**Household service robot with one arm: product brief**

**Who and why**
- For people who can't easily bend, reach or carry at home, and for the care teams who try robots with them.
- It fetches light things, shows a screen and lets a helper see and talk from afar.

**What it is**
- A wheeled indoor robot with a lifting, reaching arm, a gripper and a screen head.

**What it must do**
- Hold 1.5 kg at full reach.
- Take things from the floor and from tables up to 750 mm high, up to 650 mm ahead of its base.
- Grip things up to 85 mm wide.
- Make any full lifting or reaching move within 6 s.
- Drive at 0.4 m/s or more.
- Run eight hours on a charge at an average of 60 W, from a 22.2 V battery.

**Size and mass**
- Base within 350 x 350 mm on the floor; 1,550 mm high at most.
- Screen centre between 1.1 and 1.5 m.
- Turns on the spot in a 900 mm passage with the arm drawn in.
- 30 kg at most, so that two people can lift it.

**Where it works**
- Dry rooms, among people.
- Floors uneven by 10 mm across the base; door sills of 6 mm.
- Must not tip on a 10 degree slope, loaded, in any arm position.
- After a stop or a power loss nothing drops, neither the arm nor the object.

**Volume, cost and making**
- 50 a year, as a pilot series.
- Middle-priced: cost counts, but after safety and easy repair.
- The maker is a small robot workshop. Injection moulds won't pay back; two or three simple tools are acceptable.
- Two fitters build each robot with hand tools.

**Design reasoning**

**What 1.5 kg at arm's length asks**

The payload weighs 14.7 N. Everything ahead of the front wheels tips the robot, so reach, mass and stability pull against each other. The limits are 650 mm ahead of the base, a 900 mm turning passage and 30 kg.

| Choice | Option | At the brief's limits | Result |
|---|---|---|---|
| Arm | Jointed, shoulder at the rear | Payload alone asks 14.7 N x 0.9 m = 13 N m at the shoulder, all the time | Loses |
| | Mast, lift and level telescope | Motors lift and push; structure takes the bending | Chosen |
| Telescope | One stage | Drawn-in arm about 120 mm longer: turning circle about 1,000 mm, or a tail further behind the base | Loses |
| | Two stages of 170 mm | Fewer pieces, but about 85 mm short of the reach at the floor | Loses |
| | Three stages of 150 mm | 767 mm ahead of the tyres | Chosen |
| Rear support | One middle caster | The mast would stand outside the wheel triangle | Loses |
| | Two casters on a sprung rocking beam | Both tyres stay down; the spring resists the mast's offset | Chosen |
| Lift | Screw, 5 mm lead | 1,800 rpm for 150 mm/s | Loses |
| | Toothed belt inside the mast | Needs a brake | Chosen |

**Where the weight stands**

The drive wheels are at the front, because their axle is the forward tipping line. A 70 mm caster inside the base's front edge would move that line only 8 mm forward. The mast stands at the back, 208 mm behind the axle. The arm runs beside the mast; in front of it, the arm would start at least 86 mm further forward.

At full reach the payload is 812 mm ahead of the axle, which gives 11.9 N m. Two ballast plates of 1.0 kg, 201 mm behind the axle, return 3.9 N m. A 1.16 kg counterweight beside the mast's foot returns 2.4 N m.

The caster beam rocks 2.85 degrees each way. Over 240 mm between casters that takes up 11.9 mm of unevenness. A spring holds the beam level against small side loads.

**Mast and lift**

The mast is 36 mm square and 958 mm long. It has belt channels in front and behind, and two closed passages for cables. Passages that long can't be milled, so the mast gets its own extrusion die. With I = 69,000 mm4, the payload's 15 N m bends it by about 2.5 mm at the pads.

Eight acetal rollers guide the carriage. The front and rear ones sit at two heights, 90 mm apart. The lift moves about 7.1 kg with payload, or 70 N, against 170 N rated.

**Telescope**

Four square tubes slide on acetal pads, with a 110 mm bearing span at full stroke. Two short bearing places per stage let a slightly bowed tube run. The price is droop: 0.34 mm of play over 110 mm at each stage adds up to about 6 mm at the pads.

A chain that bends one way only pushes the last tube, and the middle tubes follow at their stops. The chain also carries the arm's harness in a closed lane. A belt cascade would need pulleys in every stage and a separate cable carrier.

**Drives against loads**

| Axis | Needs | Has, rated |
|---|---|---|
| Telescope | about 115 N of friction (estimate) | 4 N m / 20.5 mm, less a tenth = 175 N |
| Wrist pitch | 14.7 N x 0.278 m = 4.1 N m; about 5.5 with the gripper | 6.5 N m |
| Wrist roll | about 1.1 N m with the gripper on its side | 1.5 N m |
| Grip | friction of 0.29 at the pads | 5.3 N m / (2 x 0.105 m) = 25 N a pad |
| Head tilt | about 0.5 N m at 60 degrees down | 0.7 N m |
| Wheels | traction of about 85 N | 2 x 2.5 N m / 45 mm = 111 N |

Lift, pitch, roll, grip and head tilt have power-off brakes. The telescope is level and the yaw axis upright, so neither has one.

**Making fifty a year with one mould**

| Pieces | Material | Process | What it asks of the shape |
|---|---|---|---|
| Floor plate, ballast, caster beam | Mild steel | Laser-cut, tapped | Flat outlines, windows right through |
| Tray, brackets, yoke | 5052 aluminium | Laser-cut, bent | Bend radius equal to thickness |
| Covers, cartridge, head, fingers, cuffs | PA12 | Printed in nylon powder | Walls mostly 2.5 to 3 mm; inserts or tapping screws |
| Foot, carriage, wrist and gripper blocks | 6061 aluminium | Milled | Rounded pocket corners |
| Mast | 6063 aluminium | Extruded, sawn, milled | One constant section |
| Arm tubes | 6063 aluminium | Sawn, drilled, PTFE-sealed | Plain square tube |
| Rollers | Acetal | Turned | Straight bore |
| Liners, sliders | Acetal | Milled from sheet | One set-up for a liner; a slider's bevel is cut from the other side |
| Axles | C45 steel | Turned | Keyseat milled after |
| Gear shafts, pinion | 16MnCr5 steel | Turned, hobbed, hardened, ground | Journals beside the teeth |
| Tyres | Rubber | Pressed in a two-plate mould | Parting at mid-tread |

Besides simple drilling jigs, the mast's die and the tyre mould are the only tools made for the product's shapes, provided that the arm's thin square tubes can be bought in their sizes. Motors, servos, drivers, bearings, belts, push chain, casters, battery, computer, sensors and display are bought.

**Cables that cross moving joints**

Three flat cables hang from a post halfway up the mast and roll in a loop of 7.4 mm radius, 12 times their stacked thickness. A blade on the carriage leads them out through a slot. A splitter board at each end lets the fitters change the cables. The arm's harness then follows the push chain and hangs in open loops at the wrist.

**Building and repairing it**

1. Casters, mast foot, wheel drives and electronics tray go on the floor plate.
2. The mast is clamped in its foot; the built carriage is lowered over it.
3. Cap and lift belt follow, and the belt is clamped through the carriage's back.
4. Tubes go in from the front, each followed by its liners and cuff. The chain's drive and track go on before the last tube, and the push chain is fed through them ahead of it; the wrist, gripper and head come next.
5. Covers go on last, then the battery through its side hatch.

Two screws free the battery.

**Check against the brief**

| Target | Verdict |
|---|---|
| 1.5 kg at full reach | Rated drive loads met; grip friction to be tested |
| Floor to 750 mm tables | Met: pads reach 931 mm with the gripper level, and the floor with it about 52 degrees down |
| 650 mm ahead | Met: about 755 mm with the gripper wide open, about 670 mm at the floor |
| 85 mm objects | Met: 100 mm |
| Full move in 6 s | Met: lift 685 / 150 = 4.6 s, arm 450 / 150 = 3 s |
| 0.4 m/s | Met: 0.5 m/s |
| Eight hours at 60 W | Met with a new battery: 22.2 V x 24 Ah / 60 W = 8.9 h; below 90% of its capacity it must be replaced |
| Base 350 x 350 mm | Met: 301 x 289 mm, over wheel caps and main switch; the larger base against tipping must keep within the limit |
| Height 1,550 mm | Met: 1,406 mm at the worst head tilt |
| Screen at 1.1 to 1.5 m | Met: 1.32 m |
| Turn in 900 mm | Met: about 770 mm |
| 30 kg | 26.8 kg as modelled, before cables; the ballast and the larger base against tipping have only 3.2 kg left and may need more, so open until weighed |
| 10 mm uneven floor | Travel met; with the arm in and empty one tyre is nearly unloaded, so its load and the beam spring must be worked out anew for the larger base, and grip is to be tested |
| 6 mm sill | Missed squarely at a crawl: over 100 N against 85 N of traction; askew or at speed to be tested, and if that fails the casters must be larger |
| No tipping at 10 degrees | **Missed** |
| Nothing drops after a stop | Brakes provided for arm, object and head tilt, to be tested; without one, the head's 0.5 N m could turn its servo back and let it sag |
| Two or three simple tools | One die and one mould, besides drilling jigs; met if the 33, 38 and 43 mm tubes with 1.2 mm walls can be bought, to be confirmed |
| Middle price | Not costed; parts and fitting time must be priced for 50 a year |
| Among people | Not shown: at their peaks the lift can press with 400 N, and downward with the 70 N that it carries as well, and the arm with 300 N, so safe current limits for both must be worked out, and the forces measured, before release |
| Two fitters with hand tools | Open until the first build: bearings, pins and clinch nuts are pressed in, and a hand press must do for them |

With the lift at the top and the payload at full reach, the robot tips forward at about 6 degrees, so that reach is for level floors. With the payload swung aside, the caster beam starts to give at about 7 degrees. The controller therefore draws the arm in and points the gripper ahead before driving, and stops lift and arm when the base tilts. On the level it has 13 N x 0.812 m = 10.6 N m in hand; 10 degrees ask 10.6 x 0.176 / 0.105 = 17.8 N m. More ballast at the back adds only about 2 N m a kilogram (9.81 N x 0.2 m), so curing the forward case alone would take about 3.6 kg, more than the 3.2 kg left under the mass limit. Ballast must go in all the same, further back, where each kilogram counts for more, but the lift motor and the counterweight leave too little room for it over the casters. So the base must grow backward, casters and ballast with it, and for the payload swung aside also wider, all within the 350 mm and worked out for 10 degrees every way from the weighed robot. A stronger beam spring instead would lift a tyre on uneven floors.

Other trade-offs:
- Taken squarely at a crawl, a sill asks more than 100 N at both casters, above the 85 N of traction. So at the sills marked in its map the controller must cross askew or at 0.15 m/s or more, and backward only askew. The speed must be worked out anew for the heavier casters.
- The chain drive stands 99 mm behind the base at arm height, so it would meet a wall first and could press someone against it. The arm motor beside it stands back almost as far. A contact pad of 80 x 100 mm, 25 mm thick, therefore covers the backs of both and stops the wheels through the arm motor's driver. The flat on the chain head is only 34 mm high, so a 4 mm plate screwed to it backs the whole pad. The wheels also stop if the pad's lead breaks or the driver falls silent. The robot backs up at 0.1 m/s: 3 mm in the 30 ms before the wheels brake and 5 mm at 1 m/s2 make 8 mm, within the 10 mm that the pad still gives. This is to be tested.
- The three flat-cable sockets on each splitter are alike, and a crossed power cable could burn a core. So the power board must check their order itself, with a weak current, each time before its relay closes, and leave the relay open if they are crossed; that circuit isn't in the model yet.

The model below doesn't have the larger base, its ballast or the circuit that checks the flat cables yet. All three hold up its release, and so do the safe current limits for lift and arm.

design.py (build123d, millimetres) builds the pieces and their assembly, and ends with product, the parts list, where each made piece names the folder of its shop programs. Its other words: bodies: what moves as one, the first standing still; joins: how the copies of a body hold; joints: a tree, each at 0 in the pose drawn; stops: copies that meet at the end of a range; loops: pins that close a linkage; couples: gears, screws, belts and cables; rolls: how it runs on the floor; springs: their two ends; cables: drawn only; order: each copy with the way it comes from, and how far; show: about six seconds of the product at work; along: threaded on before the wire is fixed; window: a spring in windows of both bodies; yearly: how many are made in a year; spec: the ratings, loads, sizes and flows of such a product; drives: what moves each axis; tools: tool points with their payload. Part 1 of 5:

FILE: design.py
"""Household robot: a two-wheeled base, a mast with a lift, a telescope arm, a three-axis wrist with a gripper, and a screen head."""

import math
from functools import cache

from build123d import *


CUT = Mode.SUBTRACT
SIDES = (1, -1)
PITCH = {2.5: 0.45, 3: 0.5, 4: 0.7, 5: 0.8, 6: 1.0, 8: 1.25}  # ISO 261 coarse threads
CLEAR = {2.5: 2.9, 3: 3.4, 4: 4.5, 5: 5.5, 6: 6.6}  # ISO 273 clearance holes
HEAD_ROOM = {2.5: 5.2, 3: 6.2, 4: 8, 5: 9.5}  # counterbores
KEYS = {6: (2, 0.8, 1), 8: (3, 1.2, 1.4), 12: (4, 1.5, 1.8)}  # parallel keys by shaft: width, height over the shaft, depth in the hub
LEAD_IN, PRESS, PRESS_PLASTIC = 0.4, 0.02, 0.04  # the chamfer on a seat; what a press fit takes off a bore
CLINCH_HOLE, GROMMET_HOLE = 4.2, 14  # for M3 self-clinching nuts and standoffs; for split grommets
HARNESS_BORE, LEAD_BORE = [(5, (0, 0))], [(4, (0, 0))]  # in grommets: a cable's diameter and place
CAP_BORES = [(5, (0, 2)), (3, (0, -2.5))]
FOAM_T, FOAM_GAP = 1.5, 1  # foam pads, free and squeezed


def grid(a, b, centre=(0, 0)):
    """The four corners of a rectangular hole pattern."""
    return [(centre[0] + i * a / 2, centre[1] + j * b / 2) for i in SIDES for j in SIDES]


def ring(d, count, first=0, centre=(0, 0)):
    """Points on a pitch circle."""
    turns = [math.radians(first + k * 360 / count) for k in range(count)]
    return [(centre[0] + d / 2 * math.cos(t), centre[1] + d / 2 * math.sin(t)) for t in turns]


def both(*points):
    """The points and their mirror images in the first coordinate."""
    return [(s * u, v) for s in SIDES for u, v in points]


def moved(points, by):
    return [(u + by[0], v + by[1]) for u, v in points]


def about(size, middle=0):
    return (middle - size / 2, middle + size / 2)


def times(side, span):
    return (side * span[0], side * span[1])


# ---- Base
BASE_W, BASE_L, BASE_BOTTOM, BASE_TOP = 300, 284, 28, 176
BASE_WALL, BASE_EDGE, SEAM_Y = 3, 5, 77
ARCH_R, ARCH_X, ARCH_TOP, SKIRT_R = 48, 118, 83, 15
VENT_W, VENT_H, VENT_PITCH, VENT_COUNT, LOW_VENT_COUNT = 3.5, 36, 8.25, 21, 16
VENT_Z, LOW_VENT_Z = 128, 70
INLET_AT, INLET_SIZE = (59, 70), (23, 38)
UPPER_SEAM_SCREW, LOWER_SEAM_SCREW, SEAM_TAB = (70, 117), (83, 47), 6
STOP_AT, STOP_HOLE, STOP_HEAD = (109, 106), 16, 25
SCANNER_AT, SCANNER_D, SCANNER_TOP = (-80, 93), 60, 189
FLOOR_BOTTOM, FLOOR_W, FLOOR_L = 22, 292, 276
CASTER_AT, CASTER_D, CASTER_W = (120, 102), 70, 26

# ---- Inside the base
FLOOR_T = 8
FLOOR_TOP = FLOOR_BOTTOM + FLOOR_T
FRONT_COVER_SCREWS, REAR_COVER_SCREWS = both((88, -131), (140, 67)), both((140, 130))
# The casters ride on a rocking beam, so that both tyres stay down on an uneven floor. The two ballast plates stand on edge and carry its pin.
BEAM_AT, BEAM_T, BEAM_H, BEAM_END, BEAM_LOBE, BEAM_STOP = (0, CASTER_AT[1], 50), 15, 32, 105, 87, 80
BEAM_PIN, BEAM_BUSH, BEAM_PLAY, CASTER_STUD, CASTER_PIN = (10, 50), (10, 12, 16), 0.1, (8, 12), 12
BEAM_RISE = BEAM_AT[2] - FLOOR_TOP
BEAM_SWING = math.degrees(math.acos(BEAM_H / 2 / math.hypot(BEAM_STOP, BEAM_RISE)) - math.atan2(BEAM_STOP, BEAM_RISE))
BALLAST_X, BALLAST_H, BALLAST_T, BALLAST_SCREW_X = (-94, 23), 51, 25, (-86, 12)
BALLAST_Y = (BEAM_BUSH[2] + BEAM_PLAY + BALLAST_T) / 2
BALLAST_HOLES = [(x, BEAM_AT[1] + s * BALLAST_Y) for s in SIDES for x in BALLAST_SCREW_X]
# A spring in windows of beam and plates holds the beam level up to 5.6 N m, and meets a swing either way with 145 N m a radian.
BEAM_SPRING_D, BEAM_SPRING_WIRE, BEAM_SPRING_COILS, BEAM_SPRING_FREE, BEAM_SPRING_L = 25, 3.2, 3, 27.5, 25
BEAM_SPRING_AT, BEAM_WINDOW, BALLAST_WINDOW, BEAM_WEB = (-65, 8.5), 27, 21, 7.5
WEIGHT_BAR, WEIGHT_H, WEIGHT_Z, WEIGHT_SCREWS = 55, 50, 77, both((14, 102))
BATTERY_SIZE, BATTERY_AT, BATTERY_PLUG = (158, 94, 80), (-51, 9), (-84.5, -29, 68)
STRAP_T, STRAP_W, STRAP_FOOT, STRAP_TAB = 1.5, 50, 18, (30, 16)
STRAP_HOLES = [(0, s * (BATTERY_SIZE[1] / 2 + 12)) for s in SIDES]
HATCH_Y, HATCH_TOP, HATCH_EAR, BATTERY_PAD, HATCH_GRIP = about(BATTERY_SIZE[1] + 4, BATTERY_AT[1]), 113, 12, (30, 20), (BATTERY_AT[1], 66)
HATCH_SCREWS = [(y, 80) for y in about(BATTERY_SIZE[1] + 18, BATTERY_AT[1])]
TRAY_Z, TRAY_T, TRAY_W, TRAY_Y = 120, 2, 256, (-112, 72)
TRAY_TOP = TRAY_Z + TRAY_T
TRAY_POSTS = both((100, 66))
TRAY_WINDOW, TRAY_PORT = ((-22, -1), (-104, -54)), (112, -38)
FAN_AT, FAN_SIZE, FAN_T, FAN_HOLES, FAN_FLANGE_Y, FAN_FLANGE_W = (-20, 80), 60, 15, grid(50, 50), -120, 72
FAN_FLANGE_END = FAN_AT[1] - FAN_FLANGE_W / 2
BOARD_T, BOARD_RISE, BOARD_INSET = 1.6, 8, 4.5
POWER_BOARD, POWER_AT = (120, 62), (62, -79)
CONTROL_BOARD, CONTROL_AT = (100, 62), (-75, -79)
POWER_PLUGS = {"supply": (-3, -9), "charge": (-31, -23), "stop": (54, -8), "wheels": (17, 21), "lift": (38, 21), "arm": (-3, 22), "arm motor": (-22, 22), "neck": (-41, 22),
               "converter": (-47, 7), "link": (-54, -10)}
INLET_PLUGS = {"battery": ("-X", (0, -15)), "supply": ("+Y", (4.5, -14)), "charge": ("+Y", (-5, -14))}
CONTROL_PLUGS = {"supply": (36, 12), "computer": (20, 19), "sensor": (4, 19), "usb": (-15, 19), "link": (42, -10), "fan": (30, -23)}
COMPUTER_SIZE, COMPUTER_AT, COMPUTER_HOLES = (103, 80, 34), (-73, -2), grid(86, 58)
DRIVER_SIZE, DRIVER_AT, DRIVER_HOLES = (64, 84, 24), (92, 14), grid(50, 70)
CONVERTER_SIZE, CONVERTER_AT, CONVERTER_HOLES = (32, 46, 18), (6, 6), [(0, 16), (0, -16)]
COMPUTER_PLUGS = {"supply": ("-Y", (18, 29)), "controller": ("-Y", (-17, 29)), "arm": ("+X", (-28, 29)), "head": ("+X", (8, 29)), "scanner": ("+Y", (42, 29))}
DRIVER_PLUGS = {"supply": ("+Z", (20, -35)), "first": ("-Y", (-25, 11)), "second": ("-Y", (-13, 11))}
CONVERTER_PLUGS = {"in": ("+Z", (0, -17)), "out": ("+Z", (0, 17))}
SCANNER_BODY, SCANNER_Z, SCANNER_HOLES, SCANNER_PLUG = 56, 148, grid(40, 40), (-15, 10)
BRACKET_WEB_Y, BRACKET_TOE_Y, BRACKET_HOLES = -33, -51, both((18, -44))
SPLITTER, SPLITTER_AT = (56, 36), (41, -2)
SPLITTER_PLUGS, FLAT_SOCKETS = {"arm": (-8, -6.5), "arm motor": (-8, 6.5), "camera": (-21, 0)}, {"signals": (23, 0), "ground": (14, 0), "power": (5, 0)}

# ---- Wheels
AXLE_Y, TYRE_D, TYRE_W, TYRE_X = -99, 90, 27, 122
AXLE_Z = TYRE_D / 2
RIM_D, CAP_D, TREAD_COUNT, TREAD_W, TREAD_DEEP = 72, 71, 60, 1.4, 0.8
# ---- Wheel drives
AXLE_D, AXLE_X, AXLE_L, KEY_L, KEY_X = 12, 84, 57, 28, 109
KEY_W, KEY_HIGH, KEY_DEEP = KEYS[AXLE_D]
BLOCK_X, BLOCK_W, BLOCK_R, EAR_T = 95, 19, 17, 6
WHEEL_BEARING, WHEEL_FLANGE = (12, 28, 8), (31, 1.5)
WHEEL_SEAT, WHEEL_MOTOR_AT, BELT_TAKE_UP = WHEEL_BEARING[1] - PRESS, (30, 40), 2
WHEEL_BELT_SLOPE = math.degrees(math.atan2(WHEEL_MOTOR_AT[1], WHEEL_MOTOR_AT[0]))
BLOCK_FOOT_HOLES, BLOCK_TOP_HOLES = [(0, 30), (0, 50)], [(0, 18), (0, 42)]
WHEEL_PULLEY_X, WHEEL_BELT_W, HUB_X, HUB_WEB = 107.5, 9, 119.5, 22
HUB_HOLES, HUB_HOLE_D = ring(44, 6, 30), 14
FRAME42_HOLES, FRAME42_PILOT = grid(31, 31), 22  # NEMA 17 face
FRAME57_HOLES, FRAME57_PILOT = grid(47.14, 47.14), 38.1  # NEMA 23 face
WHEEL_MOTOR_L, LIFT_MOTOR_L, GRIP_MOTOR_L = (36, 34, 14), (45, 60, 35), (40, 30, 22)  # gearbox, motor, encoder with brake
TEETH, BELT_PITCH, BELT_T = 20, 5, 1.7  # HTD 5M pulleys and belts
PULLEY_R = TEETH * BELT_PITCH / (2 * math.pi)
TIP_R = 15.35

# ---- Mast
MAST_X, MAST_Y, MAST, MAST_TOP = 55, 109, 36, 1134
FOOT_W, FOOT_Y, FOOT_TOP = 60, (-29, 27), 278
COLLAR_Z, CAP_SEAM_Z, CAP_TOP, CAP_SIZE = 1102, 1124, 1182, (52, 55)
COLLAR_SCREWS, CAP_SCREWS, CAP_SCREW_X = [(-12.5, 1111), (-12.5, 1119)], both((12.5, 1129)), 24
BELT_CHANNEL = (19, 8)
# ---- Lift drive
# The lift cable is three flat cables, laid on each other. It hangs in the mast from a post at half height, and rolls there in a loop of 7.4 mm radius, 12 times its thickness.
MAST_WALL, CABLE_CHANNEL, FLAT_W, FLAT_T = 2.5, (14.2, 16), 13, 0.6
CHANNEL_X = (MAST_WALL - MAST / 2, MAST_WALL - MAST / 2 + CABLE_CHANNEL[0])
CABLE_SLOT_Y, CABLE_SLOT_Z, CABLE_FOLD_Z = (-6.5, -0.5), (337, 1055), 150
CABLE_POST, POST_Z, LOOP_DROP = (3.2, 6), 700, 40  # the loop's drop is with the lift at the top
CABLE_POST_AT = (CABLE_CHANNEL[1] / 2 - FLAT_T - CABLE_POST[1] / 2, POST_Z)
FOOT_HOLES, FOOT_WINDOW, CLAMP_T, CLAMP_HOLES = grid(44, 42), 37, 9, grid(48, 72, (0, 227))
SEAT_PIN_D, SENSOR_SCREW, SENSOR_PLUG_AT = 3, [(0, 262)], (-49, -18)
SEAT_PINS = both((14, BASE_TOP - SEAT_PIN_D / 2))
LIFT_MOTOR_Z, LIFT_MOTOR_X, IDLER_Z, LIFT_BELT_W = 112, -25, 1155, 15
TENSION_SCREWS, CAP_ROOF, HARNESS_EXIT = both((15, 0)), 5, (12.5, 1143)
IDLER_SHOULDER, IDLER_SLEEVE = 9, (8.1, 10, 3.5)  # the idler lies between its shaft's shoulder and a sleeve, which a tension screw keeps on
BUMPER, LOW_BUMPERS, TOP_BUMPERS = (8, 8), [(-24, y) for y in about(24)], both((8, 23))

# ---- Carriage, measured from the mast's axis at the height of the arm
ARM_X, ARM_Z = -10, 969
COVER_W, COVER_Y, COVER_Z, COVER_WALL, COVER_EDGE = 80, (-66, 38), (-24, 105), 2.5, 4
COVER_SCREWS = grid(18, 27, (-7.5, 7.5))
# ---- Inside the carriage
SHIM = (4, 8, 0.5)  # peeled under the lid until the side rollers just grip the mast
BODY_X, BODY_Y, BODY_Z, LID_X = (-40, 19 - SHIM[2]), (-63.5, 35), (-21, 102), (19, 37)
MAST_ROOM, LID_FRONT = 19, -37
ROLLER_D, ROLLER_L, ROLLER_BEARING, ROLLER_PIN, REAR_PIN = 17, 34.4, (6, 13, 5), 50, 65  # the rollers keep their end play with the whole shim peeled
PIN_D, ROLLER_FLANGE, ROLLER_WASHER = ROLLER_BEARING[0] - 0.01, (15, 1.1), (8, 0.4)  # the pins are g6, and slide in the F686-ZZ bearings
SPACER_L = ROLLER_L + 2 * (ROLLER_FLANGE[1] - ROLLER_BEARING[2]) - 0.1
SPACER_BORE = ROLLER_BEARING[0] + 0.2
ROLLER_AT, ROLLER_SEAT, ROLLER_BORE = (MAST + ROLLER_D) / 2, PIN_D - PRESS, ROLLER_BEARING[1] - PRESS_PLASTIC
LID_SEAT, PIN_SLOT = ROLLER_BEARING[0] + 0.02, ROLLER_BEARING[0] + 0.05  # the lid slides off the face rollers' pins
FACE_ROLLER_Z, SIDE_ROLLER_Z = (-10, 80), (18, 88)
JACK_TRAVEL, JACK_X, JACK_L = 1, 22.5, 5  # the rear rollers' pins lie in slots, between the lid and the arm, and a set screw at each end puts them against the mast
LID_SCREWS = both((28, 8), (28, 96))
ROOT_SCREWS, SINK_D = [(-50, -14), (-50, 14), *both((13, -14), (13, -3))], 6.8
BODY_POCKET, BODY_WALL = (-21, 26), 4
CARTRIDGE_MOUNTS = [(-52, 36), (-52, 62), (27, 34), (27, 96)]
JAW_Z, JAW_TEETH, JAW_W, JAW_SCREWS, JAW_BACK = 45, 10, 34, grid(26, 38), 28
PLATE_FLANGE, PLATE_SCREWS = (34, 4), both((12.5, 0))
JAW_L = JAW_TEETH * BELT_PITCH
MAGNET, MAGNET_AT, KNOCK_OUT = (6, 3), (-34, 0), 3.5
CABLE_WAY, FLAT_AT = 14, (sum(CABLE_SLOT_Y) / 2, 48)  # where the lift cable leaves the mast
GUIDE_Z, GUIDE_FLANGE, GUIDE_SCREWS = (FLAT_AT[1] - 10, FLAT_AT[1] + 7), (34, 2.5), both((12.5, 46.5))

# ---- Telescope: (outside, wall, length) of each tube, from the root out
TUBES = [(50, 2, 273), (43, 1.2, 278), (38, 1.2, 278), (33, 1.2, 335)]
TUBE_EDGE = 1
CUFFS, CUFF_L, CUFF_LIP, CUFF_NOSE, CUFF_SCREW_Y = (58, 58, 52), 14, 3, 4, 5
ROOT_FRONT, STAGE_OUT, WRIST_STUB = -96, (0, 90, 36), 75
# ---- Inside the telescope. Each stage bears on acetal at two short places, so that a bowed tube runs freely: the pads of four liners
# in the outer tube's mouth, and four sliders on the inner tube's back. At full stroke they span 110 mm. The play is 0.34 after coating.
STROKE, SLIDER_L, STRIP_W, SLIDE_PLAY = 150, 20, 30, 0.4
LINER_L = TUBES[1][2] - CUFF_L - CUFF_NOSE - STROKE - SLIDER_L
LINER_PAD, LINER_RELIEF, LINER_HEEL = 25, 0.3, (1.5, 1)
SLIDER_PEG, SLIDER_PEGS, SLIDER_LEAD = 10, [(0, -SLIDER_L / 2)], 0.5
GIB_L, GIB_HOLE, GIB_INSERT, ANCHOR_L, ANCHOR_PEG = 6, 3.1, 3, 24, 4
TUBE_FRONT = [ROOT_FRONT - k * (CUFF_L + CUFF_NOSE) - sum(STAGE_OUT[:k]) for k in range(3)]
TUBE_FRONT.append(TUBE_FRONT[2] - WRIST_STUB - STAGE_OUT[2])
TUBE_BACK = [front + tube[2] for front, tube in zip(TUBE_FRONT, TUBES)]

# ---- Chain cartridge, measured from the mast's axis at the height of the arm, on the arm's middle plane
CARTRIDGE_X, CARTRIDGE_WALL, NOSE_AT, NOSE_R = (-31, 25), 2.5, (-203, 84.5), 53.5
CARTRIDGE_EDGE, CARTRIDGE_STEP, TAIL_TOP, TAIL_END = 2, (-46, -19), 110, TUBE_BACK[0] - MAST_Y
# ---- Inside and behind the cartridge
CHAIN_H, CHAIN_W, CHAIN_WALL, CHAIN_PITCH, CHAIN_PIN = 14, 20, 1.5, 12.7, 4
CABLE_LANE, DRIVE_LANE = (-8.5, -0.5), (1, 8.5)
SPROCKET_TEETH, BEND_R = 10, 24
SPROCKET_R, SPROCKET_AT = CHAIN_PITCH / 2 / math.sin(math.pi / SPROCKET_TEETH), (TAIL_END + 29, BEND_R)
TRACK_WALL, TRACK_PLAY, TRACK_SLOT, TRACK_END = 2, 0.8, 9, -125
CHAIN_HEAD_X, CHAIN_HEAD_R, CHAIN_LID_T, SPIGOT_L = (-16, (CHAIN_W + TRACK_PLAY) / 2), 39, 2, 12
SPIGOT_SCREWS = [(x, TAIL_END - SPIGOT_L / 2) for x in (-10, 4)]
CHAIN_LID_SCREWS = [(TAIL_END + 5, -17), (TAIL_END + 5, 66.5), *ring(2 * CHAIN_HEAD_R - 7.5, 3, -60, SPROCKET_AT)[:2]]
ARM_MOTOR_SIZE, ARM_MOTOR_PILOT, ARM_MOTOR_HOLES, ARM_MOTOR_PLUG = (57, 47), 28, ring(40, 4, 45), -39
ARM_FLANGE_Z, ARM_FLANGE_HOLES = -CHAIN_W / 2 - CHAIN_HEAD_X[0], ring(18, 4)
CHAIN_FLAT, CONTACT_PLATE_T = 35, 4  # the flat's distance from the sprocket's axis
CONTACT_AT, CONTACT_PAD, CONTACT_SCREWS = (-25, SPROCKET_AT[1]), (80, 100, 25), grid(18, 28, (-3, SPROCKET_AT[1]))  # the pad covers the backs of chain head and motor
CARTRIDGE_SCREWS = [(-150, 131), (-85, 32.5), (-62, 131), (57, 101)]
CHAIN_FLANGE, CHAIN_SCREWS = (28, 3), [(11, 11), (-11, -11)]
ARM_SPLITTER_X, ARM_SPLITTER_AT = 17.5, (-48, FLAT_AT[1])
MOTOR_LEAD_PORT = (ARM_SPLITTER_AT[0] + SPLITTER_PLUGS["arm motor"][0], ARM_SPLITTER_AT[1] - SPLITTER_PLUGS["arm motor"][1])

# ---- Wrist
YAW_INSET, PITCH_Z, PITCH_CAP_D = 24, 873, 30
YAW_Y = TUBE_FRONT[3] + YAW_INSET
YAW_SIDE_SCREWS = [(-20.5, 0), (39.5, 7), (39.5, -7)]
END_PLATE, END_PLATE_T = 35, 2
# ---- Inside the wrist
END_PLATE_HOLES = [(0, 8), (0, -8)]
SERVO, SERVO_NOSE, SERVO_HOLES, HORN_T, HORN_HOLES = (28.5, 46.5, 34), 11.25, both((11, 19), (11, 30)), 4, ring(14, 4, 45)
BIG_SERVO, BIG_NOSE, BIG_HOLES, BIG_HORN_HOLES = (50, 40, 66), 18, grid(30, 16, (0, 35)), ring(21, 6)
BIG_PLUG, ROLL_BRAKE, ROLL_BRAKE_AT = 10, (18, 12), (24, -SERVO[2] / 2)
WRIST_BEARING, WRIST_BLOCK_T, HUB_FLANGE, HUB_BORE = (20, 32, 7), 21.5, (23, 1.5), 8
HUB_END, WRIST_SEAT = HORN_T + HUB_FLANGE[1] + 2 * WRIST_BEARING[2], WRIST_BEARING[1] - PRESS
HUB_SCREW_SEAT, SERVO_SCREW_SEAT = 25.5, 8
YAW_FACE_Z, YAW_BLOCK_BACK, ROLL_FACE_Y = -19, 44, -65
PITCH_ARM_X, PITCH_ARM_T, PITCH_CAP_T = BIG_SERVO[0] / 2 + HORN_T, 3, 2
PITCH_ARM_HOLES = grid(10, 22, (ROLL_FACE_Y - WRIST_BLOCK_T / 2, 0))

# ---- Gripper, measured from the line of its pivots at the height of the roll axis
GRIP_Y, LINK_L, LINK_H, LINK_EYE, LINK_Z, GRIP_ANGLE = -437, 105, 14, 9, 35, 11
CRANK_X, LINK_GAP, FINGER_H, FINGER_L, PAD_X, CUP_D, CUP_H = 12.5, 19, 22, 47, 8, 27, 9
CHIN_W, CHIN_BOTTOM, CHIN_FRONT, KNUCKLE_W = 44, -17, -7, 74
SHELF_Z, DECK_Z = (20, 27), (50, 56)
CASE_W, CASE_L, CASE_TOP, CASE_WALL = 50, 68, 152, 2.5
CAMERA_SIZE, CAMERA_Y = (34, 20, 34), -13
# ---- Inside the gripper
GEAR_TEETH, PINION_TEETH, MODULE, BACKLASH, GEAR_Z = 25, 18, 1, 0.1, (43, 49)
PINION_X = 4
PINION_AT = (PINION_X, math.sqrt((MODULE * (GEAR_TEETH + PINION_TEETH) / 2) ** 2 - (CRANK_X - PINION_X) ** 2))
GRIP_HUB_Y = YAW_Y + ROLL_FACE_Y - HUB_END - GRIP_Y
GRIP_WALL = (GRIP_HUB_Y - 11, GRIP_HUB_Y - 3)
GRIP_MOTOR_HOLES, DECK_SCREWS, CHIN_SCREWS = ring(26, 4, 45), both((15, sum(GRIP_WALL) / 2)), both((15, 24))
CAMERA_HOLES, CASE_SCREWS = both((10, 0)), [(y, sum(DECK_Z) / 2) for y in (22, 56)]
BUSH, PIVOT_D, PIVOT_PLAY, CRANK_SEAT, CROSS_PIN_D, PINION_BORE = (5, 7, 6), 4, 0.05, 8, 3, 6
PINION_HUB, PINION_BUSH, PINION_SCREW_Z = 15, (12, 16, 4), 39
GUARD_WALL, GUARD_GAP, GUARD_SCREW = 1.8, 0.7, [(sum(GRIP_WALL) / 2, 35)]
GRIP_BOARD, DECK_BACK, CAMERA_PLUG = (43, 98), 59.4, (0, 20)
GRIP_BOARD_Z, GRIP_BOARD_HOLES = DECK_Z[0] + GRIP_BOARD[1] / 2, both((12, 3.3 - GRIP_BOARD[1] / 2))
# The sockets of harness and servos, 4- and 6-way Micro-Fit 3.0, lie on their sides at the board's edge, and are plugged through windows in the case.
GRIP_PLUGS, PLUG_WINDOWS, PLUG_WINDOW_H = {"harness": (14.5, 38.5), "servos": (14.5, 24), "motor": (4, -6)}, {"harness": 9, "servos": 12}, 14

# ---- Neck and head, measured from the tilt axis
NECK_SERVO, NECK_NOSE, NECK_HORN_T, PAN, TILT = (20, 40, 35), 10, 3.5, 24, 10
TILT_BRAKE, TILT_BRAKE_AT = (14, 12), (0, -7.5)
TILT_Z = 1235.5
HEAD_W, HEAD_Y, HEAD_BOTTOM, HEAD_H, HEAD_WALL, HEAD_EDGE = 178, (-36, 24), 29, 138, 2.5, 5
HEAD_TOP = HEAD_BOTTOM + HEAD_H
SCREEN, SCREEN_Z = (155, 99), HEAD_BOTTOM + 57.5
EYE_WINDOW, EYE_Z, MICROPHONE_X = (75, 18), HEAD_TOP - 15.5, -55
SPEAKER_AT, GRILLE_D = (-6, HEAD_BOTTOM + 60), 32
NECK_T, YOKE_T, YOKE_W = 2.5, 2, 18
# ---- Inside the neck and head
NECK_HORN_HOLES, PAN_HOLES, TILT_HOLES = ring(12, 4, 45), both((5, -17), (5, 5)), [(22, 5), (22, -4)]
PAN_CASE_HOLES, TILT_CASE_HOLES, PAN_PLUG = [(-x, -y) for x, y in PAN_HOLES], [(-z, y) for y, z in TILT_HOLES], (6, -29)
NECK_CHEEK_Y, YOKE_HOLES = (14, 30), both((11, 0))
DISPLAY, DEPTH_CAMERA, DEPTH_CAMERA_HOLES = (165, 105, 5.5), (90, 24, 25), both((22.5, 0))
HEAD_SCREWS, HEAD_PORT = both((78, HEAD_TOP - 13)), (-30, 12)
DISPLAY_POSTS, POST_D = grid(DISPLAY[0] - 24, DISPLAY[1] - 16, (0, SCREEN_Z)), 7
DISPLAY_PLUGS = {"harness": (HEAD_PORT[0], -22), "camera": (0, 27), "microphone": (-40, 27), "left speaker": (46, 0), "right speaker": (-46, 0)}


# ---------------------------------------------------------------- Features
PLANES = {"X": Plane.YZ, "Y": Plane.XZ, "Z": Plane.XY}  # sketch coordinates: (y, z), (x, z), (x, y)
WAYS = {"X": Vector(1, 0, 0), "Y": Vector(0, 1, 0), "Z": Vector(0, 0, 1)}
MIDDLE = [(0, 0)]


def plane(axis, at):
    return Plane(WAYS[axis] * at, PLANES[axis].x_dir, PLANES[axis].z_dir)


def facing(way, at=0, point=(0, 0)):
    """A place whose z points along way ("+X" to "-Z"), at that height on the axis and at that point of the sketch plane."""
    flat = plane(way[1], at)
    return Plane(flat.from_local_coords(point), flat.x_dir, WAYS[way[1]] * (1 if way[0] == "+" else -1)).location


def pad(sketch, axis, span, mode=Mode.ADD):
    """Extrudes a sketch along an axis from span[0] to span[1]."""
    extrude(plane(axis, min(span)) * sketch.sketch, abs(span[1] - span[0]), WAYS[axis], mode=mode)


def oblong(u, v, r=0, mode=Mode.ADD):
    """A rectangle between two ranges, with corner radius r."""
    with Locations((sum(u) / 2, sum(v) / 2)):
        size = abs(u[1] - u[0]), abs(v[1] - v[0])
        RectangleRounded(*size, r, mode=mode) if r else Rectangle(*size, mode=mode)


def circles(d, points=MIDDLE, mode=Mode.ADD):
    with Locations(*points):
        Circle(d / 2, mode=mode)


def block(x, y, z, r=0, axis="Z", mode=Mode.ADD):
    """A block between three ranges; its edges along the axis have the radius r."""
    u, v, span = {"X": (y, z, x), "Y": (x, z, y), "Z": (x, y, z)}[axis]
    with BuildSketch() as outline:
        oblong(u, v, r)
    pad(outline, axis, span, mode)


def boss(axis, span, d, points=MIDDLE, mode=Mode.ADD):
    with BuildSketch() as outline:
        circles(d, points)
    pad(outline, axis, span, mode)


def drill(axis, span, d, points=MIDDLE):
    boss(axis, span, d, points, CUT)


def tap(axis, span, d, points=MIDDLE):
    """Blind tapped holes from the mouth, span[0]; the core hole runs on for two pitches."""
    drill(axis, span, d, points)
    drill(axis, (span[1], span[1] + math.copysign(2 * PITCH[d], span[1] - span[0])), d - PITCH[d], points)


def sink(way, at, d, hole, points=MIDDLE):
    """90 degree countersinks of diameter d on holes in a face that looks along way."""
    with Locations(*[facing(way, at, point) for point in points]):
        Cone(hole / 2, d / 2, (d - hole) / 2, align=(Align.CENTER, Align.CENTER, Align.MAX), mode=CUT)


def seat(axis, span, d, points=MIDDLE):
    """Reamed or bored seats with a lead-in at the mouth, span[0]."""
    drill(axis, span, d, points)
    sink(("+" if span[0] > span[1] else "-") + axis, span[0], d + 2 * LEAD_IN, d, points)


def counterbore(axis, levels, d, points=MIDDLE):
    """Screw holes; levels: the head's side, the head's seat, the far side."""
    drill(axis, levels[:2], HEAD_ROOM[d], points)
    drill(axis, levels[1:], CLEAR[d], points)


def keyway(d, span):
    """In a hub on a shaft of diameter d, along z, on the +x side."""
    block((0, d / 2 + KEYS[d][2]), about(KEYS[d][0]), span, mode=CUT)


def turned(profile, mode=Mode.ADD):
    """Revolves a profile of (radius, z) points about z."""
    with BuildSketch(Plane.XZ) as section:
        Polygon(*profile, align=None)
    revolve(section.sketch, Axis.Z, mode=mode)


def band(line, width):
    """A strip of even width along a line."""
    left, right = (line.offset_2d(width / 2, side=side, closed=False) for side in (Side.LEFT, Side.RIGHT))
    ends = [Edge.make_line(p, min((right @ 0, right @ 1), key=lambda q: (q - p).length)) for p in (left @ 0, left @ 1)]
    with BuildSketch() as strip:
        add(Face(Wire([*left.edges(), *right.edges(), *ends])))
    return strip


def sheet_section(points, t, r):
    """The section of sheet along a middle line with square bends; r is their inner radius."""
    corners = [Vector(point) for point in points]
    runs = [(b - a).normalized() * t / 2 for a, b in zip(corners, corners[1:])]
    shifts = [run.rotate(Axis.Z, 90) for run in (runs[0], *(a + b for a, b in zip(runs, runs[1:])), runs[-1])]
    with BuildSketch() as section:
        Polygon(*[tuple(p + s * shift)[:2] for s in (-1, 1) for p, shift in list(zip(corners, shifts))[::-s]], align=None)
        for corner, before, after in zip(corners[1:], runs, runs[1:]):
            fillet(section.vertices().sort_by_distance(corner + after - before)[0], r)
            fillet(section.vertices().sort_by_distance(corner - after + before)[0], r + t)
    return section


def gear_outline(teeth):
    """Involute spur teeth, 20 degrees; the first tooth lies on x."""
    pitch_r = MODULE * teeth / 2
    base_r, root_r, tip_r = pitch_r * math.cos(math.radians(20)), pitch_r - 1.25 * MODULE, pitch_r + MODULE
    involute = lambda r: math.tan(a := math.acos(min(base_r / r, 1))) - a
    half = lambda r: (math.pi * MODULE / 2 - BACKLASH) / (2 * pitch_r) + involute(pitch_r) - involute(r)
    polar = lambda r, a: (r * math.cos(a), r * math.sin(a))
    radii = [base_r + (tip_r - base_r) * k / 4 for k in range(5)]
    with BuildSketch() as outline:
        with BuildLine():
            for k in range(teeth):
                a, b = 2 * math.pi * k / teeth, 2 * math.pi * (k + 1) / teeth
                for s in SIDES:
                    Line(polar(root_r, a + s * half(base_r)), polar(base_r, a + s * half(base_r)))
                    Spline(*[polar(r, a + s * half(r)) for r in radii])
                ThreePointArc(polar(tip_r, a - half(tip_r)), polar(tip_r, a), polar(tip_r, a + half(tip_r)))
                ThreePointArc(polar(root_r, a + half(base_r)), polar(root_r, (a + b) / 2), polar(root_r, b - half(base_r)))
        make_face()
    return outline


# ---------------------------------------------------------------- Base
def board_holes(size, centre=(0, 0)):
    return grid(size[0] - 2 * BOARD_INSET, size[1] - 2 * BOARD_INSET, centre)


TRAY_STANDOFFS = board_holes(POWER_BOARD, POWER_AT) + board_holes(CONTROL_BOARD, CONTROL_AT) + board_holes(SPLITTER[::-1], SPLITTER_AT)


def block_holes(holes):
    """Holes of both drive blocks, on the base."""
    return both(*moved(holes, (BLOCK_X, AXLE_Y)))


def make_floor_plate():
    with BuildPart() as plate:
        with BuildSketch() as outline:
            RectangleRounded(FLOOR_W, FLOOR_L, 4)
            for s in SIDES:
                oblong(times(s, (ARCH_X - 1, FLOOR_W)), (-FLOOR_L, AXLE_Y + ARCH_R + 2), 4, CUT)
                oblong(times(s, (ARCH_X - SKIRT_R - 3, FLOOR_W)), (-FLOOR_L, AXLE_Y), 0, CUT)
                oblong(times(s, (AXLE_X - 5, FLOOR_W)), about(2 * BLOCK_R + 6, AXLE_Y), 4, CUT)
                oblong(about(CASTER_W + 6, s * CASTER_AT[0]), (CASTER_AT[1] - CASTER_D / 2 - 2, FLOOR_L), 4, CUT)
                oblong(times(s, (BEAM_STOP, CASTER_AT[0])), about(BEAM_T + 5, BEAM_AT[1]), 2, CUT)
        pad(outline, "Z", (0, FLOOR_T))
        through = (0, FLOOR_T)
        drill("Z", through, CLEAR[3], FRONT_COVER_SCREWS + REAR_COVER_SCREWS + moved(DRIVER_HOLES, DRIVER_AT))
        drill("Z", through, CLEAR[4], TRAY_POSTS)
        drill("Z", through, CLEAR[5], block_holes(BLOCK_FOOT_HOLES) + BALLAST_HOLES)
        drill("Z", through, CLEAR[6], moved(FOOT_HOLES, (MAST_X, MAST_Y)))
        drill("Z", through, 4, moved(STRAP_HOLES, BATTERY_AT))
    return plate.part


def spring_window(width):
    oblong(about(width, BEAM_SPRING_AT[0]), about(BEAM_SPRING_L, BEAM_SPRING_AT[1]), 1, CUT)


def make_ballast():
    """The origin is on the beam's pin; the notch bridges the battery strap's toe."""
    with BuildPart() as ballast:
        with BuildSketch() as outline:
            oblong(BALLAST_X, (-BEAM_RISE, BALLAST_H - BEAM_RISE), 3)
            oblong(about(STRAP_W + 4, BATTERY_AT[0]), about(12, -BEAM_RISE), 3, CUT)
            spring_window(BALLAST_WINDOW)
        pad(outline, "Z", about(BALLAST_T))
        drill("Z", about(BALLAST_T), BEAM_PIN[0] - PRESS)
        tap("Y", (-BEAM_RISE, 11.5 - BEAM_RISE), 5, [(x, 0) for x in BALLAST_SCREW_X])
    return ballast.part


def make_caster_beam():
    """The origin is on its pin. At each end of its swing its underside meets the floor plate."""
    stud = CASTER_D / 2 - BEAM_AT[2]
    half = [(BEAM_LOBE - 3, -BEAM_H / 2), (BEAM_LOBE, stud - 8), (BEAM_END, stud - 8), (BEAM_END, BEAM_H / 2)]
    with BuildPart() as beam:
        with BuildSketch() as outline:
            Polygon(*half, *[(-x, y) for x, y in half[::-1]], align=None)
            oblong(about(BEAM_WINDOW + 2 * BEAM_WEB, BEAM_SPRING_AT[0]), (0, BEAM_SPRING_AT[1] + BEAM_SPRING_L / 2 + BEAM_WEB))
            fillet(outline.vertices(), 2)
            spring_window(BEAM_WINDOW)
        pad(outline, "Z", about(BEAM_T))
        seat("Z", about(BEAM_T)[::-1], BEAM_BUSH[1])
        for s in SIDES:
            tap("X", times(s, (BEAM_END, BEAM_END - CASTER_STUD[1] - 2)), CASTER_STUD[0], [(stud, 0)])
    return beam.part


def make_beam_spring():
    with BuildPart() as spring:
        boss("Z", (0, BEAM_SPRING_L), BEAM_SPRING_D)
        drill("Z", (0, BEAM_SPRING_L), BEAM_SPRING_D - 2 * BEAM_SPRING_WIRE)
    return spring.part


def make_counterweight():
    """Hangs on the foot's side, as far behind the wheels as the base allows"""
    with BuildPart() as weight:
        block(about(WEIGHT_BAR), about(WEIGHT_BAR), (0, WEIGHT_H))
        drill("X", about(WEIGHT_BAR), CLEAR[6], moved(WEIGHT_SCREWS, (0, -WEIGHT_Z)))
    return weight.part


@cache
def base_shell():
    """The whole skin of the base, from which both covers are cut."""
    with BuildPart() as room:
        block(about(BASE_W - 2 * BASE_WALL), about(BASE_L - 2 * BASE_WALL), (0, BASE_TOP - BASE_WALL), BASE_EDGE - BASE_WALL)
    with BuildPart() as shell:
        block(about(BASE_W), about(BASE_L), (BASE_BOTTOM, BASE_TOP))
        fillet(shell.edges().filter_by_position(Axis.Z, BASE_BOTTOM + 1, BASE_TOP), BASE_EDGE)
        add(room.part, mode=CUT)
        drill("Z", (BASE_TOP - BASE_WALL, BASE_TOP), SCANNER_D + 2, [SCANNER_AT])
    return shell.part


def vents(y, z, count):
    first = -(VENT_COUNT - 1) * VENT_PITCH / 2
    with BuildSketch() as slots:
        with Locations(*[(first + k * VENT_PITCH, z) for k in range(count)]):
            SlotOverall(VENT_H, VENT_W, rotation=90)
    pad(slots, "Y", about(4 * BASE_WALL, y), CUT)


def cover_feet(points):
    """Feet that stand on the floor plate, each with the hole for an M3 insert."""
    for x, y in points:
        on_side = abs(x) > ARCH_X
        across = (x - math.copysign(5, x), math.copysign(BASE_W / 2 - 1, x)) if on_side else about(10, x)
        block(across, about(10, y) if on_side else (1 - BASE_L / 2, y + 5), (FLOOR_TOP, FLOOR_TOP + 11), 1.5)
    drill("Z", (FLOOR_TOP, FLOOR_TOP + 7), 4, points)


def seam_joint(own_screw, other_screw, root):
    """On each side: a screw hole in the wall, and a tab with an insert that reaches behind the other cover."""
    inside = BASE_W / 2 - BASE_WALL
    for s in SIDES:
        block(times(s, (inside - SEAM_TAB, inside)), (SEAM_Y + root, other_screw[0] - math.copysign(7, root)), about(14, other_screw[1]), 3, "X")
        drill("X", times(s, (inside - SEAM_TAB, inside)), 4, [other_screw])
        counterbore("X", (s * BASE_W / 2, s * (BASE_W / 2 - 1), s * inside), 3, [own_screw])


def hatch_outline(gap):
    with BuildSketch() as outline:
        oblong((HATCH_Y[0] + gap, HATCH_Y[1] - gap), (0, HATCH_TOP - gap), 3)
        with Locations((BATTERY_AT[1], HATCH_SCREWS[0][1])):
            SlotCenterToCenter(math.dist(*HATCH_SCREWS), HATCH_EAR - 2 * gap)
    return outline


def make_battery_hatch():
    """Flush in the base's side. The floor of its finger grip holds the battery in"""
    outside, inside, battery = -BASE_W / 2, BASE_WALL - BASE_W / 2, BATTERY_AT[0] - BATTERY_SIZE[0] / 2 - FOAM_GAP
    grip = lambda wall: [about(size + 2 * wall, at) for size, at in zip(BATTERY_PAD, HATCH_GRIP)]
    with BuildPart() as hatch:
        pad(hatch_outline(0.3), "X", (outside, inside))
        split(bisect_by=plane("Z", BASE_BOTTOM))
        block((inside, battery), *grip(2), 4, "X")
        block((outside, battery - BASE_WALL), *grip(-1), 2, "X", CUT)
        counterbore("X", (outside, outside + 1, inside), 3, HATCH_SCREWS)
    return hatch.part


def make_front_cover():
    with BuildPart() as cover:
        add(base_shell())
        split(bisect_by=plane("Y", SEAM_Y - 0.15), keep=Keep.TOP)
        block(about(FOOT_W, MAST_X), (SEAM_Y - 1, MAST_Y + FOOT_Y[0] - 0.5), (BASE_TOP - BASE_WALL, BASE_TOP))
        with BuildSketch() as arch:
            circles(2 * ARCH_R, [(AXLE_Y, AXLE_Z)])
            oblong((-BASE_L, AXLE_Y), (0, ARCH_TOP))
        with BuildSketch() as corners:
            for s in SIDES:
                oblong(times(s, (ARCH_X - SKIRT_R, ARCH_X)), (BASE_BOTTOM, BASE_BOTTOM + SKIRT_R))
            circles(2 * SKIRT_R, both((ARCH_X - SKIRT_R, BASE_BOTTOM + SKIRT_R)), CUT)
        for s in SIDES:
            pad(arch, "X", times(s, (ARCH_X, BASE_W)), CUT)
        pad(corners, "Y", (-BASE_L, AXLE_Y), CUT)
        vents(-BASE_L / 2, VENT_Z, VENT_COUNT)
        vents(-BASE_L / 2, LOW_VENT_Z, LOW_VENT_COUNT)
        block(about(INLET_SIZE[0] - 2.8, INLET_AT[0]), (-BASE_L, AXLE_Y), about(INLET_SIZE[1] - 2.8, INLET_AT[1]), mode=CUT)
        inside = BASE_WALL - BASE_W / 2
        pad(hatch_outline(0), "X", (-BASE_W, inside), CUT)  # for the battery
        for y, z in HATCH_SCREWS:
            block((inside, inside + SEAM_TAB), about(HATCH_EAR + 4, y + math.copysign(2, y)), about(2 * HATCH_EAR, z), 3, "X")
        drill("X", (inside, inside + SEAM_TAB), 4, HATCH_SCREWS)
        cover_feet(FRONT_COVER_SCREWS)
        seam_joint(UPPER_SEAM_SCREW, LOWER_SEAM_SCREW, -14)
    return cover.part


def make_rear_cover():
    with BuildPart() as cover:
        add(base_shell())
        split(bisect_by=plane("Y", SEAM_Y + 0.15), keep=Keep.BOTTOM)
        roof = (BASE_TOP - BASE_WALL, BASE_TOP)
        block(about(FOOT_W + 1, MAST_X), (SEAM_Y, MAST_Y + FOOT_Y[1] + 0.5), roof, mode=CUT)
        block(about(14, MAST_X - FOOT_W / 2), about(8, MAST_Y - 8), roof, 3, mode=CUT)  # way for the home sensor's lead
        drill("Z", roof, STOP_HOLE + 0.3, [STOP_AT])
        vents(BASE_L / 2, VENT_Z, VENT_COUNT)  # air outlet
        cover_feet(REAR_COVER_SCREWS)
        seam_joint(LOWER_SEAM_SCREW, UPPER_SEAM_SCREW, 14)
    return cover.part


def make_battery_strap():
    """The battery slides in under it, as far as its tab."""
    leg, end, top = BATTERY_SIZE[1] / 2 + STRAP_T / 2 + 0.6, BATTERY_SIZE[0] / 2 + STRAP_T / 2, BATTERY_SIZE[2] + FOAM_GAP + STRAP_T / 2
    toe, low = BATTERY_SIZE[1] / 2 + STRAP_FOOT, STRAP_T / 2
    with BuildPart() as strap:
        pad(sheet_section([(-toe, low), (-leg, low), (-leg, top), (leg, top), (leg, low), (toe, low)], STRAP_T, STRAP_T), "X", about(STRAP_W))
        pad(sheet_section([(0, top), (end, top), (end, top - STRAP_TAB[1])], STRAP_T, STRAP_T), "Y", about(STRAP_TAB[0]))
        drill("Z", (0, STRAP_T), CLEAR[4], STRAP_HOLES)
    return strap.part


def make_tray():
    """Carries the electronics; the fan sits on its turned-down front flange."""
    flange, middle = FAN_FLANGE_Y + TRAY_T / 2, TRAY_T / 2
    with BuildPart() as tray:
        with BuildSketch() as outline:
            oblong(about(TRAY_W), TRAY_Y, 4)
            oblong(*TRAY_WINDOW, 6, CUT)
            circles(GROMMET_HOLE, [TRAY_PORT], CUT)
        pad(outline, "Z", (0, TRAY_T))
        pad(sheet_section([(TRAY_Y[0], middle), (flange, middle), (flange, FAN_FLANGE_END - TRAY_Z)], TRAY_T, TRAY_T), "X", about(FAN_FLANGE_W, FAN_AT[0]))
        fan, across = (FAN_AT[0], FAN_AT[1] - TRAY_Z), about(TRAY_T, flange)
        drill("Y", across, FAN_SIZE - 4, [fan])
        drill("Y", across, CLINCH_HOLE, moved(FAN_HOLES, fan))
        units = moved(COMPUTER_HOLES, COMPUTER_AT) + moved(DRIVER_HOLES, DRIVER_AT) + moved(CONVERTER_HOLES, CONVERTER_AT)
        drill("Z", (0, TRAY_T), CLEAR[3], units + block_holes(BLOCK_TOP_HOLES))
        drill("Z", (0, TRAY_T), CLEAR[4], TRAY_POSTS)
        drill("Z", (0, TRAY_T), CLINCH_HOLE, moved(BRACKET_HOLES, SCANNER_AT) + TRAY_STANDOFFS)
    return tray.part


def make_scanner_bracket():
    low, high = TRAY_T / 2, SCANNER_Z - TRAY_TOP - TRAY_T / 2
    with BuildPart() as bracket:
        pad(sheet_section([(BRACKET_TOE_Y, low), (BRACKET_WEB_Y, low), (BRACKET_WEB_Y, high), (SCANNER_BODY / 2, high)], TRAY_T, TRAY_T), "X", about(SCANNER_BODY))
        drill("Z", about(TRAY_T, low), CLEAR[3], BRACKET_HOLES)
        drill("Z", about(TRAY_T, high), CLEAR[2.5], SCANNER_HOLES)
    return bracket.part


def bare_board(size, holes, d=3.2):
    with BuildPart() as board:
        block(about(size[0]), about(size[1]), (0, BOARD_T), 1)
        drill("Z", (0, BOARD_T), d, holes)
    return board.part


def make_power_board():
    return bare_board(POWER_BOARD, board_holes(POWER_BOARD))


def make_controller_board():
    return bare_board(CONTROL_BOARD, board_holes(CONTROL_BOARD))


def make_splitter():
    """One lies at each end of the lift cable, and parts it into the leads of the arm, its motor and the wrist's camera"""
    return bare_board(SPLITTER, board_holes(SPLITTER))


def make_gripper_board():
    """Its larger holes take the pegs of two Micro-Fit sockets."""
    with BuildPart() as board:
        add(bare_board(GRIP_BOARD, GRIP_BOARD_HOLES, 2.7))
        drill("Z", (0, BOARD_T), 3, moved([GRIP_PLUGS[name] for name in PLUG_WINDOWS], (1.75, 0)))
    return board.part

# ---------------------------------------------------------------- Wheels
def make_drive_block():
    """Bearing housing with an ear for the motor, whose slots tension the belt; the same on both sides."""
    floor, (motor_y, motor_z) = FLOOR_TOP - AXLE_Z, WHEEL_MOTOR_AT
    with BuildPart() as housing:
        with BuildSketch() as outline:
            Circle(BLOCK_R)
            oblong((0, motor_y + 28), (floor, 5))
            fillet(outline.vertices().filter_by(lambda v: 0 < v.X < BLOCK_R + 1), 6.5)
        pad(outline, "X", about(BLOCK_W))
        with BuildSketch() as ear:
            oblong(about(48, motor_y), (0, TRAY_Z - AXLE_Z), 3)
            Polygon((0, 0), (motor_y + 28, 0), (motor_y + 28, 5), (motor_y + 24, motor_z), (motor_y - 24, motor_z),
                    (-BLOCK_R * math.cos(math.radians(30)), BLOCK_R / 2), align=None)
            fillet(ear.vertices().filter_by(lambda v: abs(v.Y - motor_z) < 0.01), 10)
        pad(ear, "X", about(EAR_T))
        seat("X", (BLOCK_W / 2, -BLOCK_W / 2), WHEEL_SEAT)
        sink("-X", -BLOCK_W / 2, WHEEL_SEAT + 2 * LEAD_IN, WHEEL_SEAT)
        with BuildSketch() as slots:
            for d, points in ((FRAME42_PILOT + 0.2, MIDDLE), (CLEAR[3], FRAME42_HOLES)):
                with Locations(*moved(points, WHEEL_MOTOR_AT)):
                    SlotCenterToCenter(BELT_TAKE_UP, d, rotation=WHEEL_BELT_SLOPE)
        pad(slots, "X", about(EAR_T), CUT)
        tap("Z", (floor, floor + 11.5), 5, BLOCK_FOOT_HOLES)
        tap("Z", (TRAY_Z - AXLE_Z, TRAY_Z - AXLE_Z - 7.5), 3, BLOCK_TOP_HOLES)
    return housing.part


def make_axle():
    r = AXLE_D / 2
    with BuildPart() as axle:
        turned([(0, -2.5), (7.5, -2.5), (8, -2), (8, 0), (r, 0), (r, AXLE_L - 0.5), (r - 0.5, AXLE_L), (0, AXLE_L)])
        with BuildSketch() as slot:  # DIN 6885 keyseat
            with Locations((0, KEY_X - AXLE_X + KEY_L / 2)):
                SlotOverall(KEY_L, KEY_W, rotation=90)
        pad(slot, "X", (r + KEY_HIGH - KEY_W, r), CUT)
        tap("Z", (AXLE_L, AXLE_L - 12), 5)
    return axle.part


def make_wheel_hub():
    r, rim, near, far = AXLE_D / 2, RIM_D / 2, TYRE_X - HUB_X + 0.5, TYRE_X + TYRE_W - HUB_X - 0.5
    with BuildPart() as hub:
        turned([(r + 0.5, 0), (9, 0), (9, near), (rim - 0.5, near), (rim, near + 0.5), (rim, far - 0.5), (rim - 0.5, far),
                (rim - 3, far), (rim - 3, HUB_WEB), (r, HUB_WEB), (r, 0.5)])
        keyway(AXLE_D, (0, HUB_WEB))
        drill("Z", (0, HUB_WEB), HUB_HOLE_D, HUB_HOLES)
    return hub.part


def make_tyre():
    with BuildPart() as tyre:
        boss("Z", about(TYRE_W), TYRE_D)
        fillet(tyre.edges().filter_by(GeomType.CIRCLE), 2.5)
        drill("Z", about(TYRE_W), RIM_D + 0.1)
        with PolarLocations(TYRE_D / 2, TREAD_COUNT):
            Box(2 * TREAD_DEEP, TREAD_W, TYRE_W, mode=CUT)
    return tyre.part


def make_wheel_cap():
    """z = 0 is the hub's rim. Three legs snap behind the hub; their barbs slope 45 degrees, so that the cap can be prised off."""
    reach, r = TYRE_W - 1, HUB_HOLE_D / 2 - 0.1
    with BuildPart() as leg:
        turned([(r - 2.6, 0), (r, 0), (r, -reach), (r + 0.8, -reach - 0.8), (r + 0.8, -reach - 1.1), (r - 0.6, -reach - 3.1), (r - 2.6, -reach - 3.1)])
        block((0, 2 * r), about(6), (-2 * reach, 0), mode=Mode.INTERSECT)
    with BuildPart() as cap:
        boss("Z", (0, 2), CAP_D)
        fillet(cap.edges().sort_by(Axis.Z)[-1], 1.4)
        boss("Z", (-3, 0), RIM_D - 6.4)
        drill("Z", (-3, 0), RIM_D - 10.4)
        block(about(8), (3 - RIM_D / 2, -RIM_D), (0, 1.1), mode=CUT)  # pry notch
        with PolarLocations(math.hypot(*HUB_HOLES[0]), 3, 30):
            add(leg.part)
    return cap.part


# ---------------------------------------------------------------- Mast
def mast_section(stock=0):
    """Belt channels in front and behind, and two closed passages, for the lift cable and the head's harness. stock lies on the rollers' tracks."""
    half, (belt_w, belt_deep) = MAST / 2, BELT_CHANNEL
    with BuildSketch() as section:
        RectangleRounded(MAST, MAST, 1.5)
        for turn in (0, 90) if stock else ():
            Rectangle(MAST + 2 * stock, MAST - 3, rotation=turn)
        for s in SIDES:
            oblong(about(belt_w), times(s, (half - belt_deep, MAST)), 0.5, CUT)
        for across in (CHANNEL_X, (CHANNEL_X[1] + MAST_WALL, half - MAST_WALL)):
            oblong(across, about(CABLE_CHANNEL[1]), 0.5, CUT)
    return section


def make_mast():
    post, wall = moved([CABLE_POST_AT], (0, -BASE_TOP)), (-MAST / 2, CHANNEL_X[0])
    with BuildPart() as mast:
        pad(mast_section(), "Z", (0, MAST_TOP - BASE_TOP))
        drill("X", about(MAST), 3, moved(COLLAR_SCREWS + CAP_SCREWS, (0, -BASE_TOP)))
        block(wall, CABLE_SLOT_Y, [z - BASE_TOP for z in CABLE_SLOT_Z], 2.6, "X", CUT)  # for the cable guide
        drill("X", wall, CLEAR[3], post)
        sink("-X", wall[0], SINK_D, CLEAR[3], post)
        drill("X", (CHANNEL_X[1], CHANNEL_X[1] + MAST_WALL), 3, post)
    return mast.part


def make_foot():
    """Stands on the floor plate. Its channel holds the mast above and the lift's pulley below."""
    down, half, back = (0, -FLOOR_TOP), MAST / 2, -FOOT_Y[0]
    top, neck, motor = FOOT_TOP - FLOOR_TOP, BASE_TOP - FLOOR_TOP, LIFT_MOTOR_Z - FLOOR_TOP
    with BuildPart() as foot:
        block(about(FOOT_W), (FOOT_Y[0], back), (0, top), 1.5, "Y")
        block(about(FOOT_W), (half - 0.5, back), (neck - 4, top), mode=CUT)  # the clamp closes this gap
        block(about(MAST + 0.1), (-half, back), (motor - 30, top + 10), 6.5, "Y", CUT)
        block(about(MAST + 0.1), (-half - 2, back), (motor - 30, neck - 6), 6.5, "Y", CUT)
        block(about(FOOT_WINDOW), (FOOT_Y[0], back), (neck - 50, neck - 6), 6.5, "Y", CUT)  # window for the cables
        block((-FOOT_W, LIFT_MOTOR_X), about(FOOT_W), about(59, motor), mode=CUT)
        block(about(FOOT_W), about(BEAM_T + 3, BEAM_AT[1] - MAST_Y), (-10, BEAM_RISE + BEAM_H / 2 + 7), 6.5, "X", CUT)  # arch for the casters' beam
        seat("X", (LIFT_MOTOR_X, -half), FRAME57_PILOT + 0.1, [(0, motor)])
        for y, z in FRAME57_HOLES:
            blind = y < 0 and z < 0
            (tap if blind else drill)("X", (LIFT_MOTOR_X, LIFT_MOTOR_X + 9 if blind else -half), 4, [(y, motor + z)])
        drill("X", (half, FOOT_W / 2), 6, moved(WEIGHT_SCREWS, down))
        tap("Y", (half - 0.5, half - 14.5), 5, moved(CLAMP_HOLES, down))
        seat("Y", (FOOT_Y[0], -half), SEAT_PIN_D - PRESS, moved(SEAT_PINS, (0, -FLOOR_TOP)))
        tap("X", (-FOOT_W / 2, 6 - FOOT_W / 2), 2.5, moved(SENSOR_SCREW, down))
        tap("Z", (0, 16), 6, FOOT_HOLES)
    return foot.part


def make_foot_clamp():
    with BuildPart() as clamp:
        block(about(FOOT_W), (0, CLAMP_T), (0, FOOT_TOP - BASE_TOP), 1.5, "Y")
        counterbore("Y", (CLAMP_T, 3.5, 0), 5, moved(CLAMP_HOLES, (0, -BASE_TOP)))
    return clamp.part


def mast_socket(span):
    """A square socket for the mast, with relieved corners."""
    with BuildSketch() as socket:
        Rectangle(MAST + 0.2, MAST + 0.2)
        circles(7, grid(MAST - 4.6, MAST - 4.6))
    pad(socket, "Z", span, CUT)


def cap_screw_holes(points, bottom):
    for s in SIDES:
        counterbore("X", (s * CAP_SIZE[0] / 2, s * CAP_SCREW_X, s * (MAST / 2 - 3)), 3, moved(points, (0, -bottom)))


def make_stop_collar():
    high = (0, CAP_SEAM_Z - COLLAR_Z)
    with BuildPart() as collar:
        block(about(CAP_SIZE[0] - 1), about(CAP_SIZE[1] - 1), high, 1.5)
        mast_socket(high)
        cap_screw_holes(COLLAR_SCREWS, COLLAR_Z)
    return collar.part


def make_idler_housing():
    top, shaft = CAP_TOP - CAP_SEAM_Z, IDLER_Z - CAP_SEAM_Z
    with BuildPart() as housing:
        block(about(CAP_SIZE[0]), about(CAP_SIZE[1]), (0, top), 1.5)
        mast_socket((0, MAST_TOP - CAP_SEAM_Z))
        block(about(22), about(46), (0, top - CAP_ROOF), 6.5, mode=CUT)
        block(about(43), about(15), (0, shaft + 9), 6.5, mode=CUT)
        block((0, 20), (-7.5, 23), (0, shaft + 9), 6.5, mode=CUT)  # way for the head's harness
        counterbore("Z", (top, top - 4.5, shaft), 4, TENSION_SCREWS)
        drill("Z", (top - CAP_ROOF, top), CLEAR[2.5], PAN_HOLES)
        drill("Y", (CAP_SIZE[1] / 2, 15), GROMMET_HOLE, moved([HARNESS_EXIT], (0, -CAP_SEAM_Z)))
        cap_screw_holes(CAP_SCREWS, CAP_SEAM_Z)
    return housing.part


def make_idler_shaft():
    end, shoulder = 19.5, IDLER_SHOULDER
    with BuildPart() as shaft:
        turned([(0, -end), (3.5, -end), (4, 0.5 - end), (4, shoulder), (5, shoulder), (5, end - 0.5), (4.5, end), (0, end)])
        drill("Y", about(12), 4, [(0, x) for x, _ in TENSION_SCREWS])
    return shaft.part
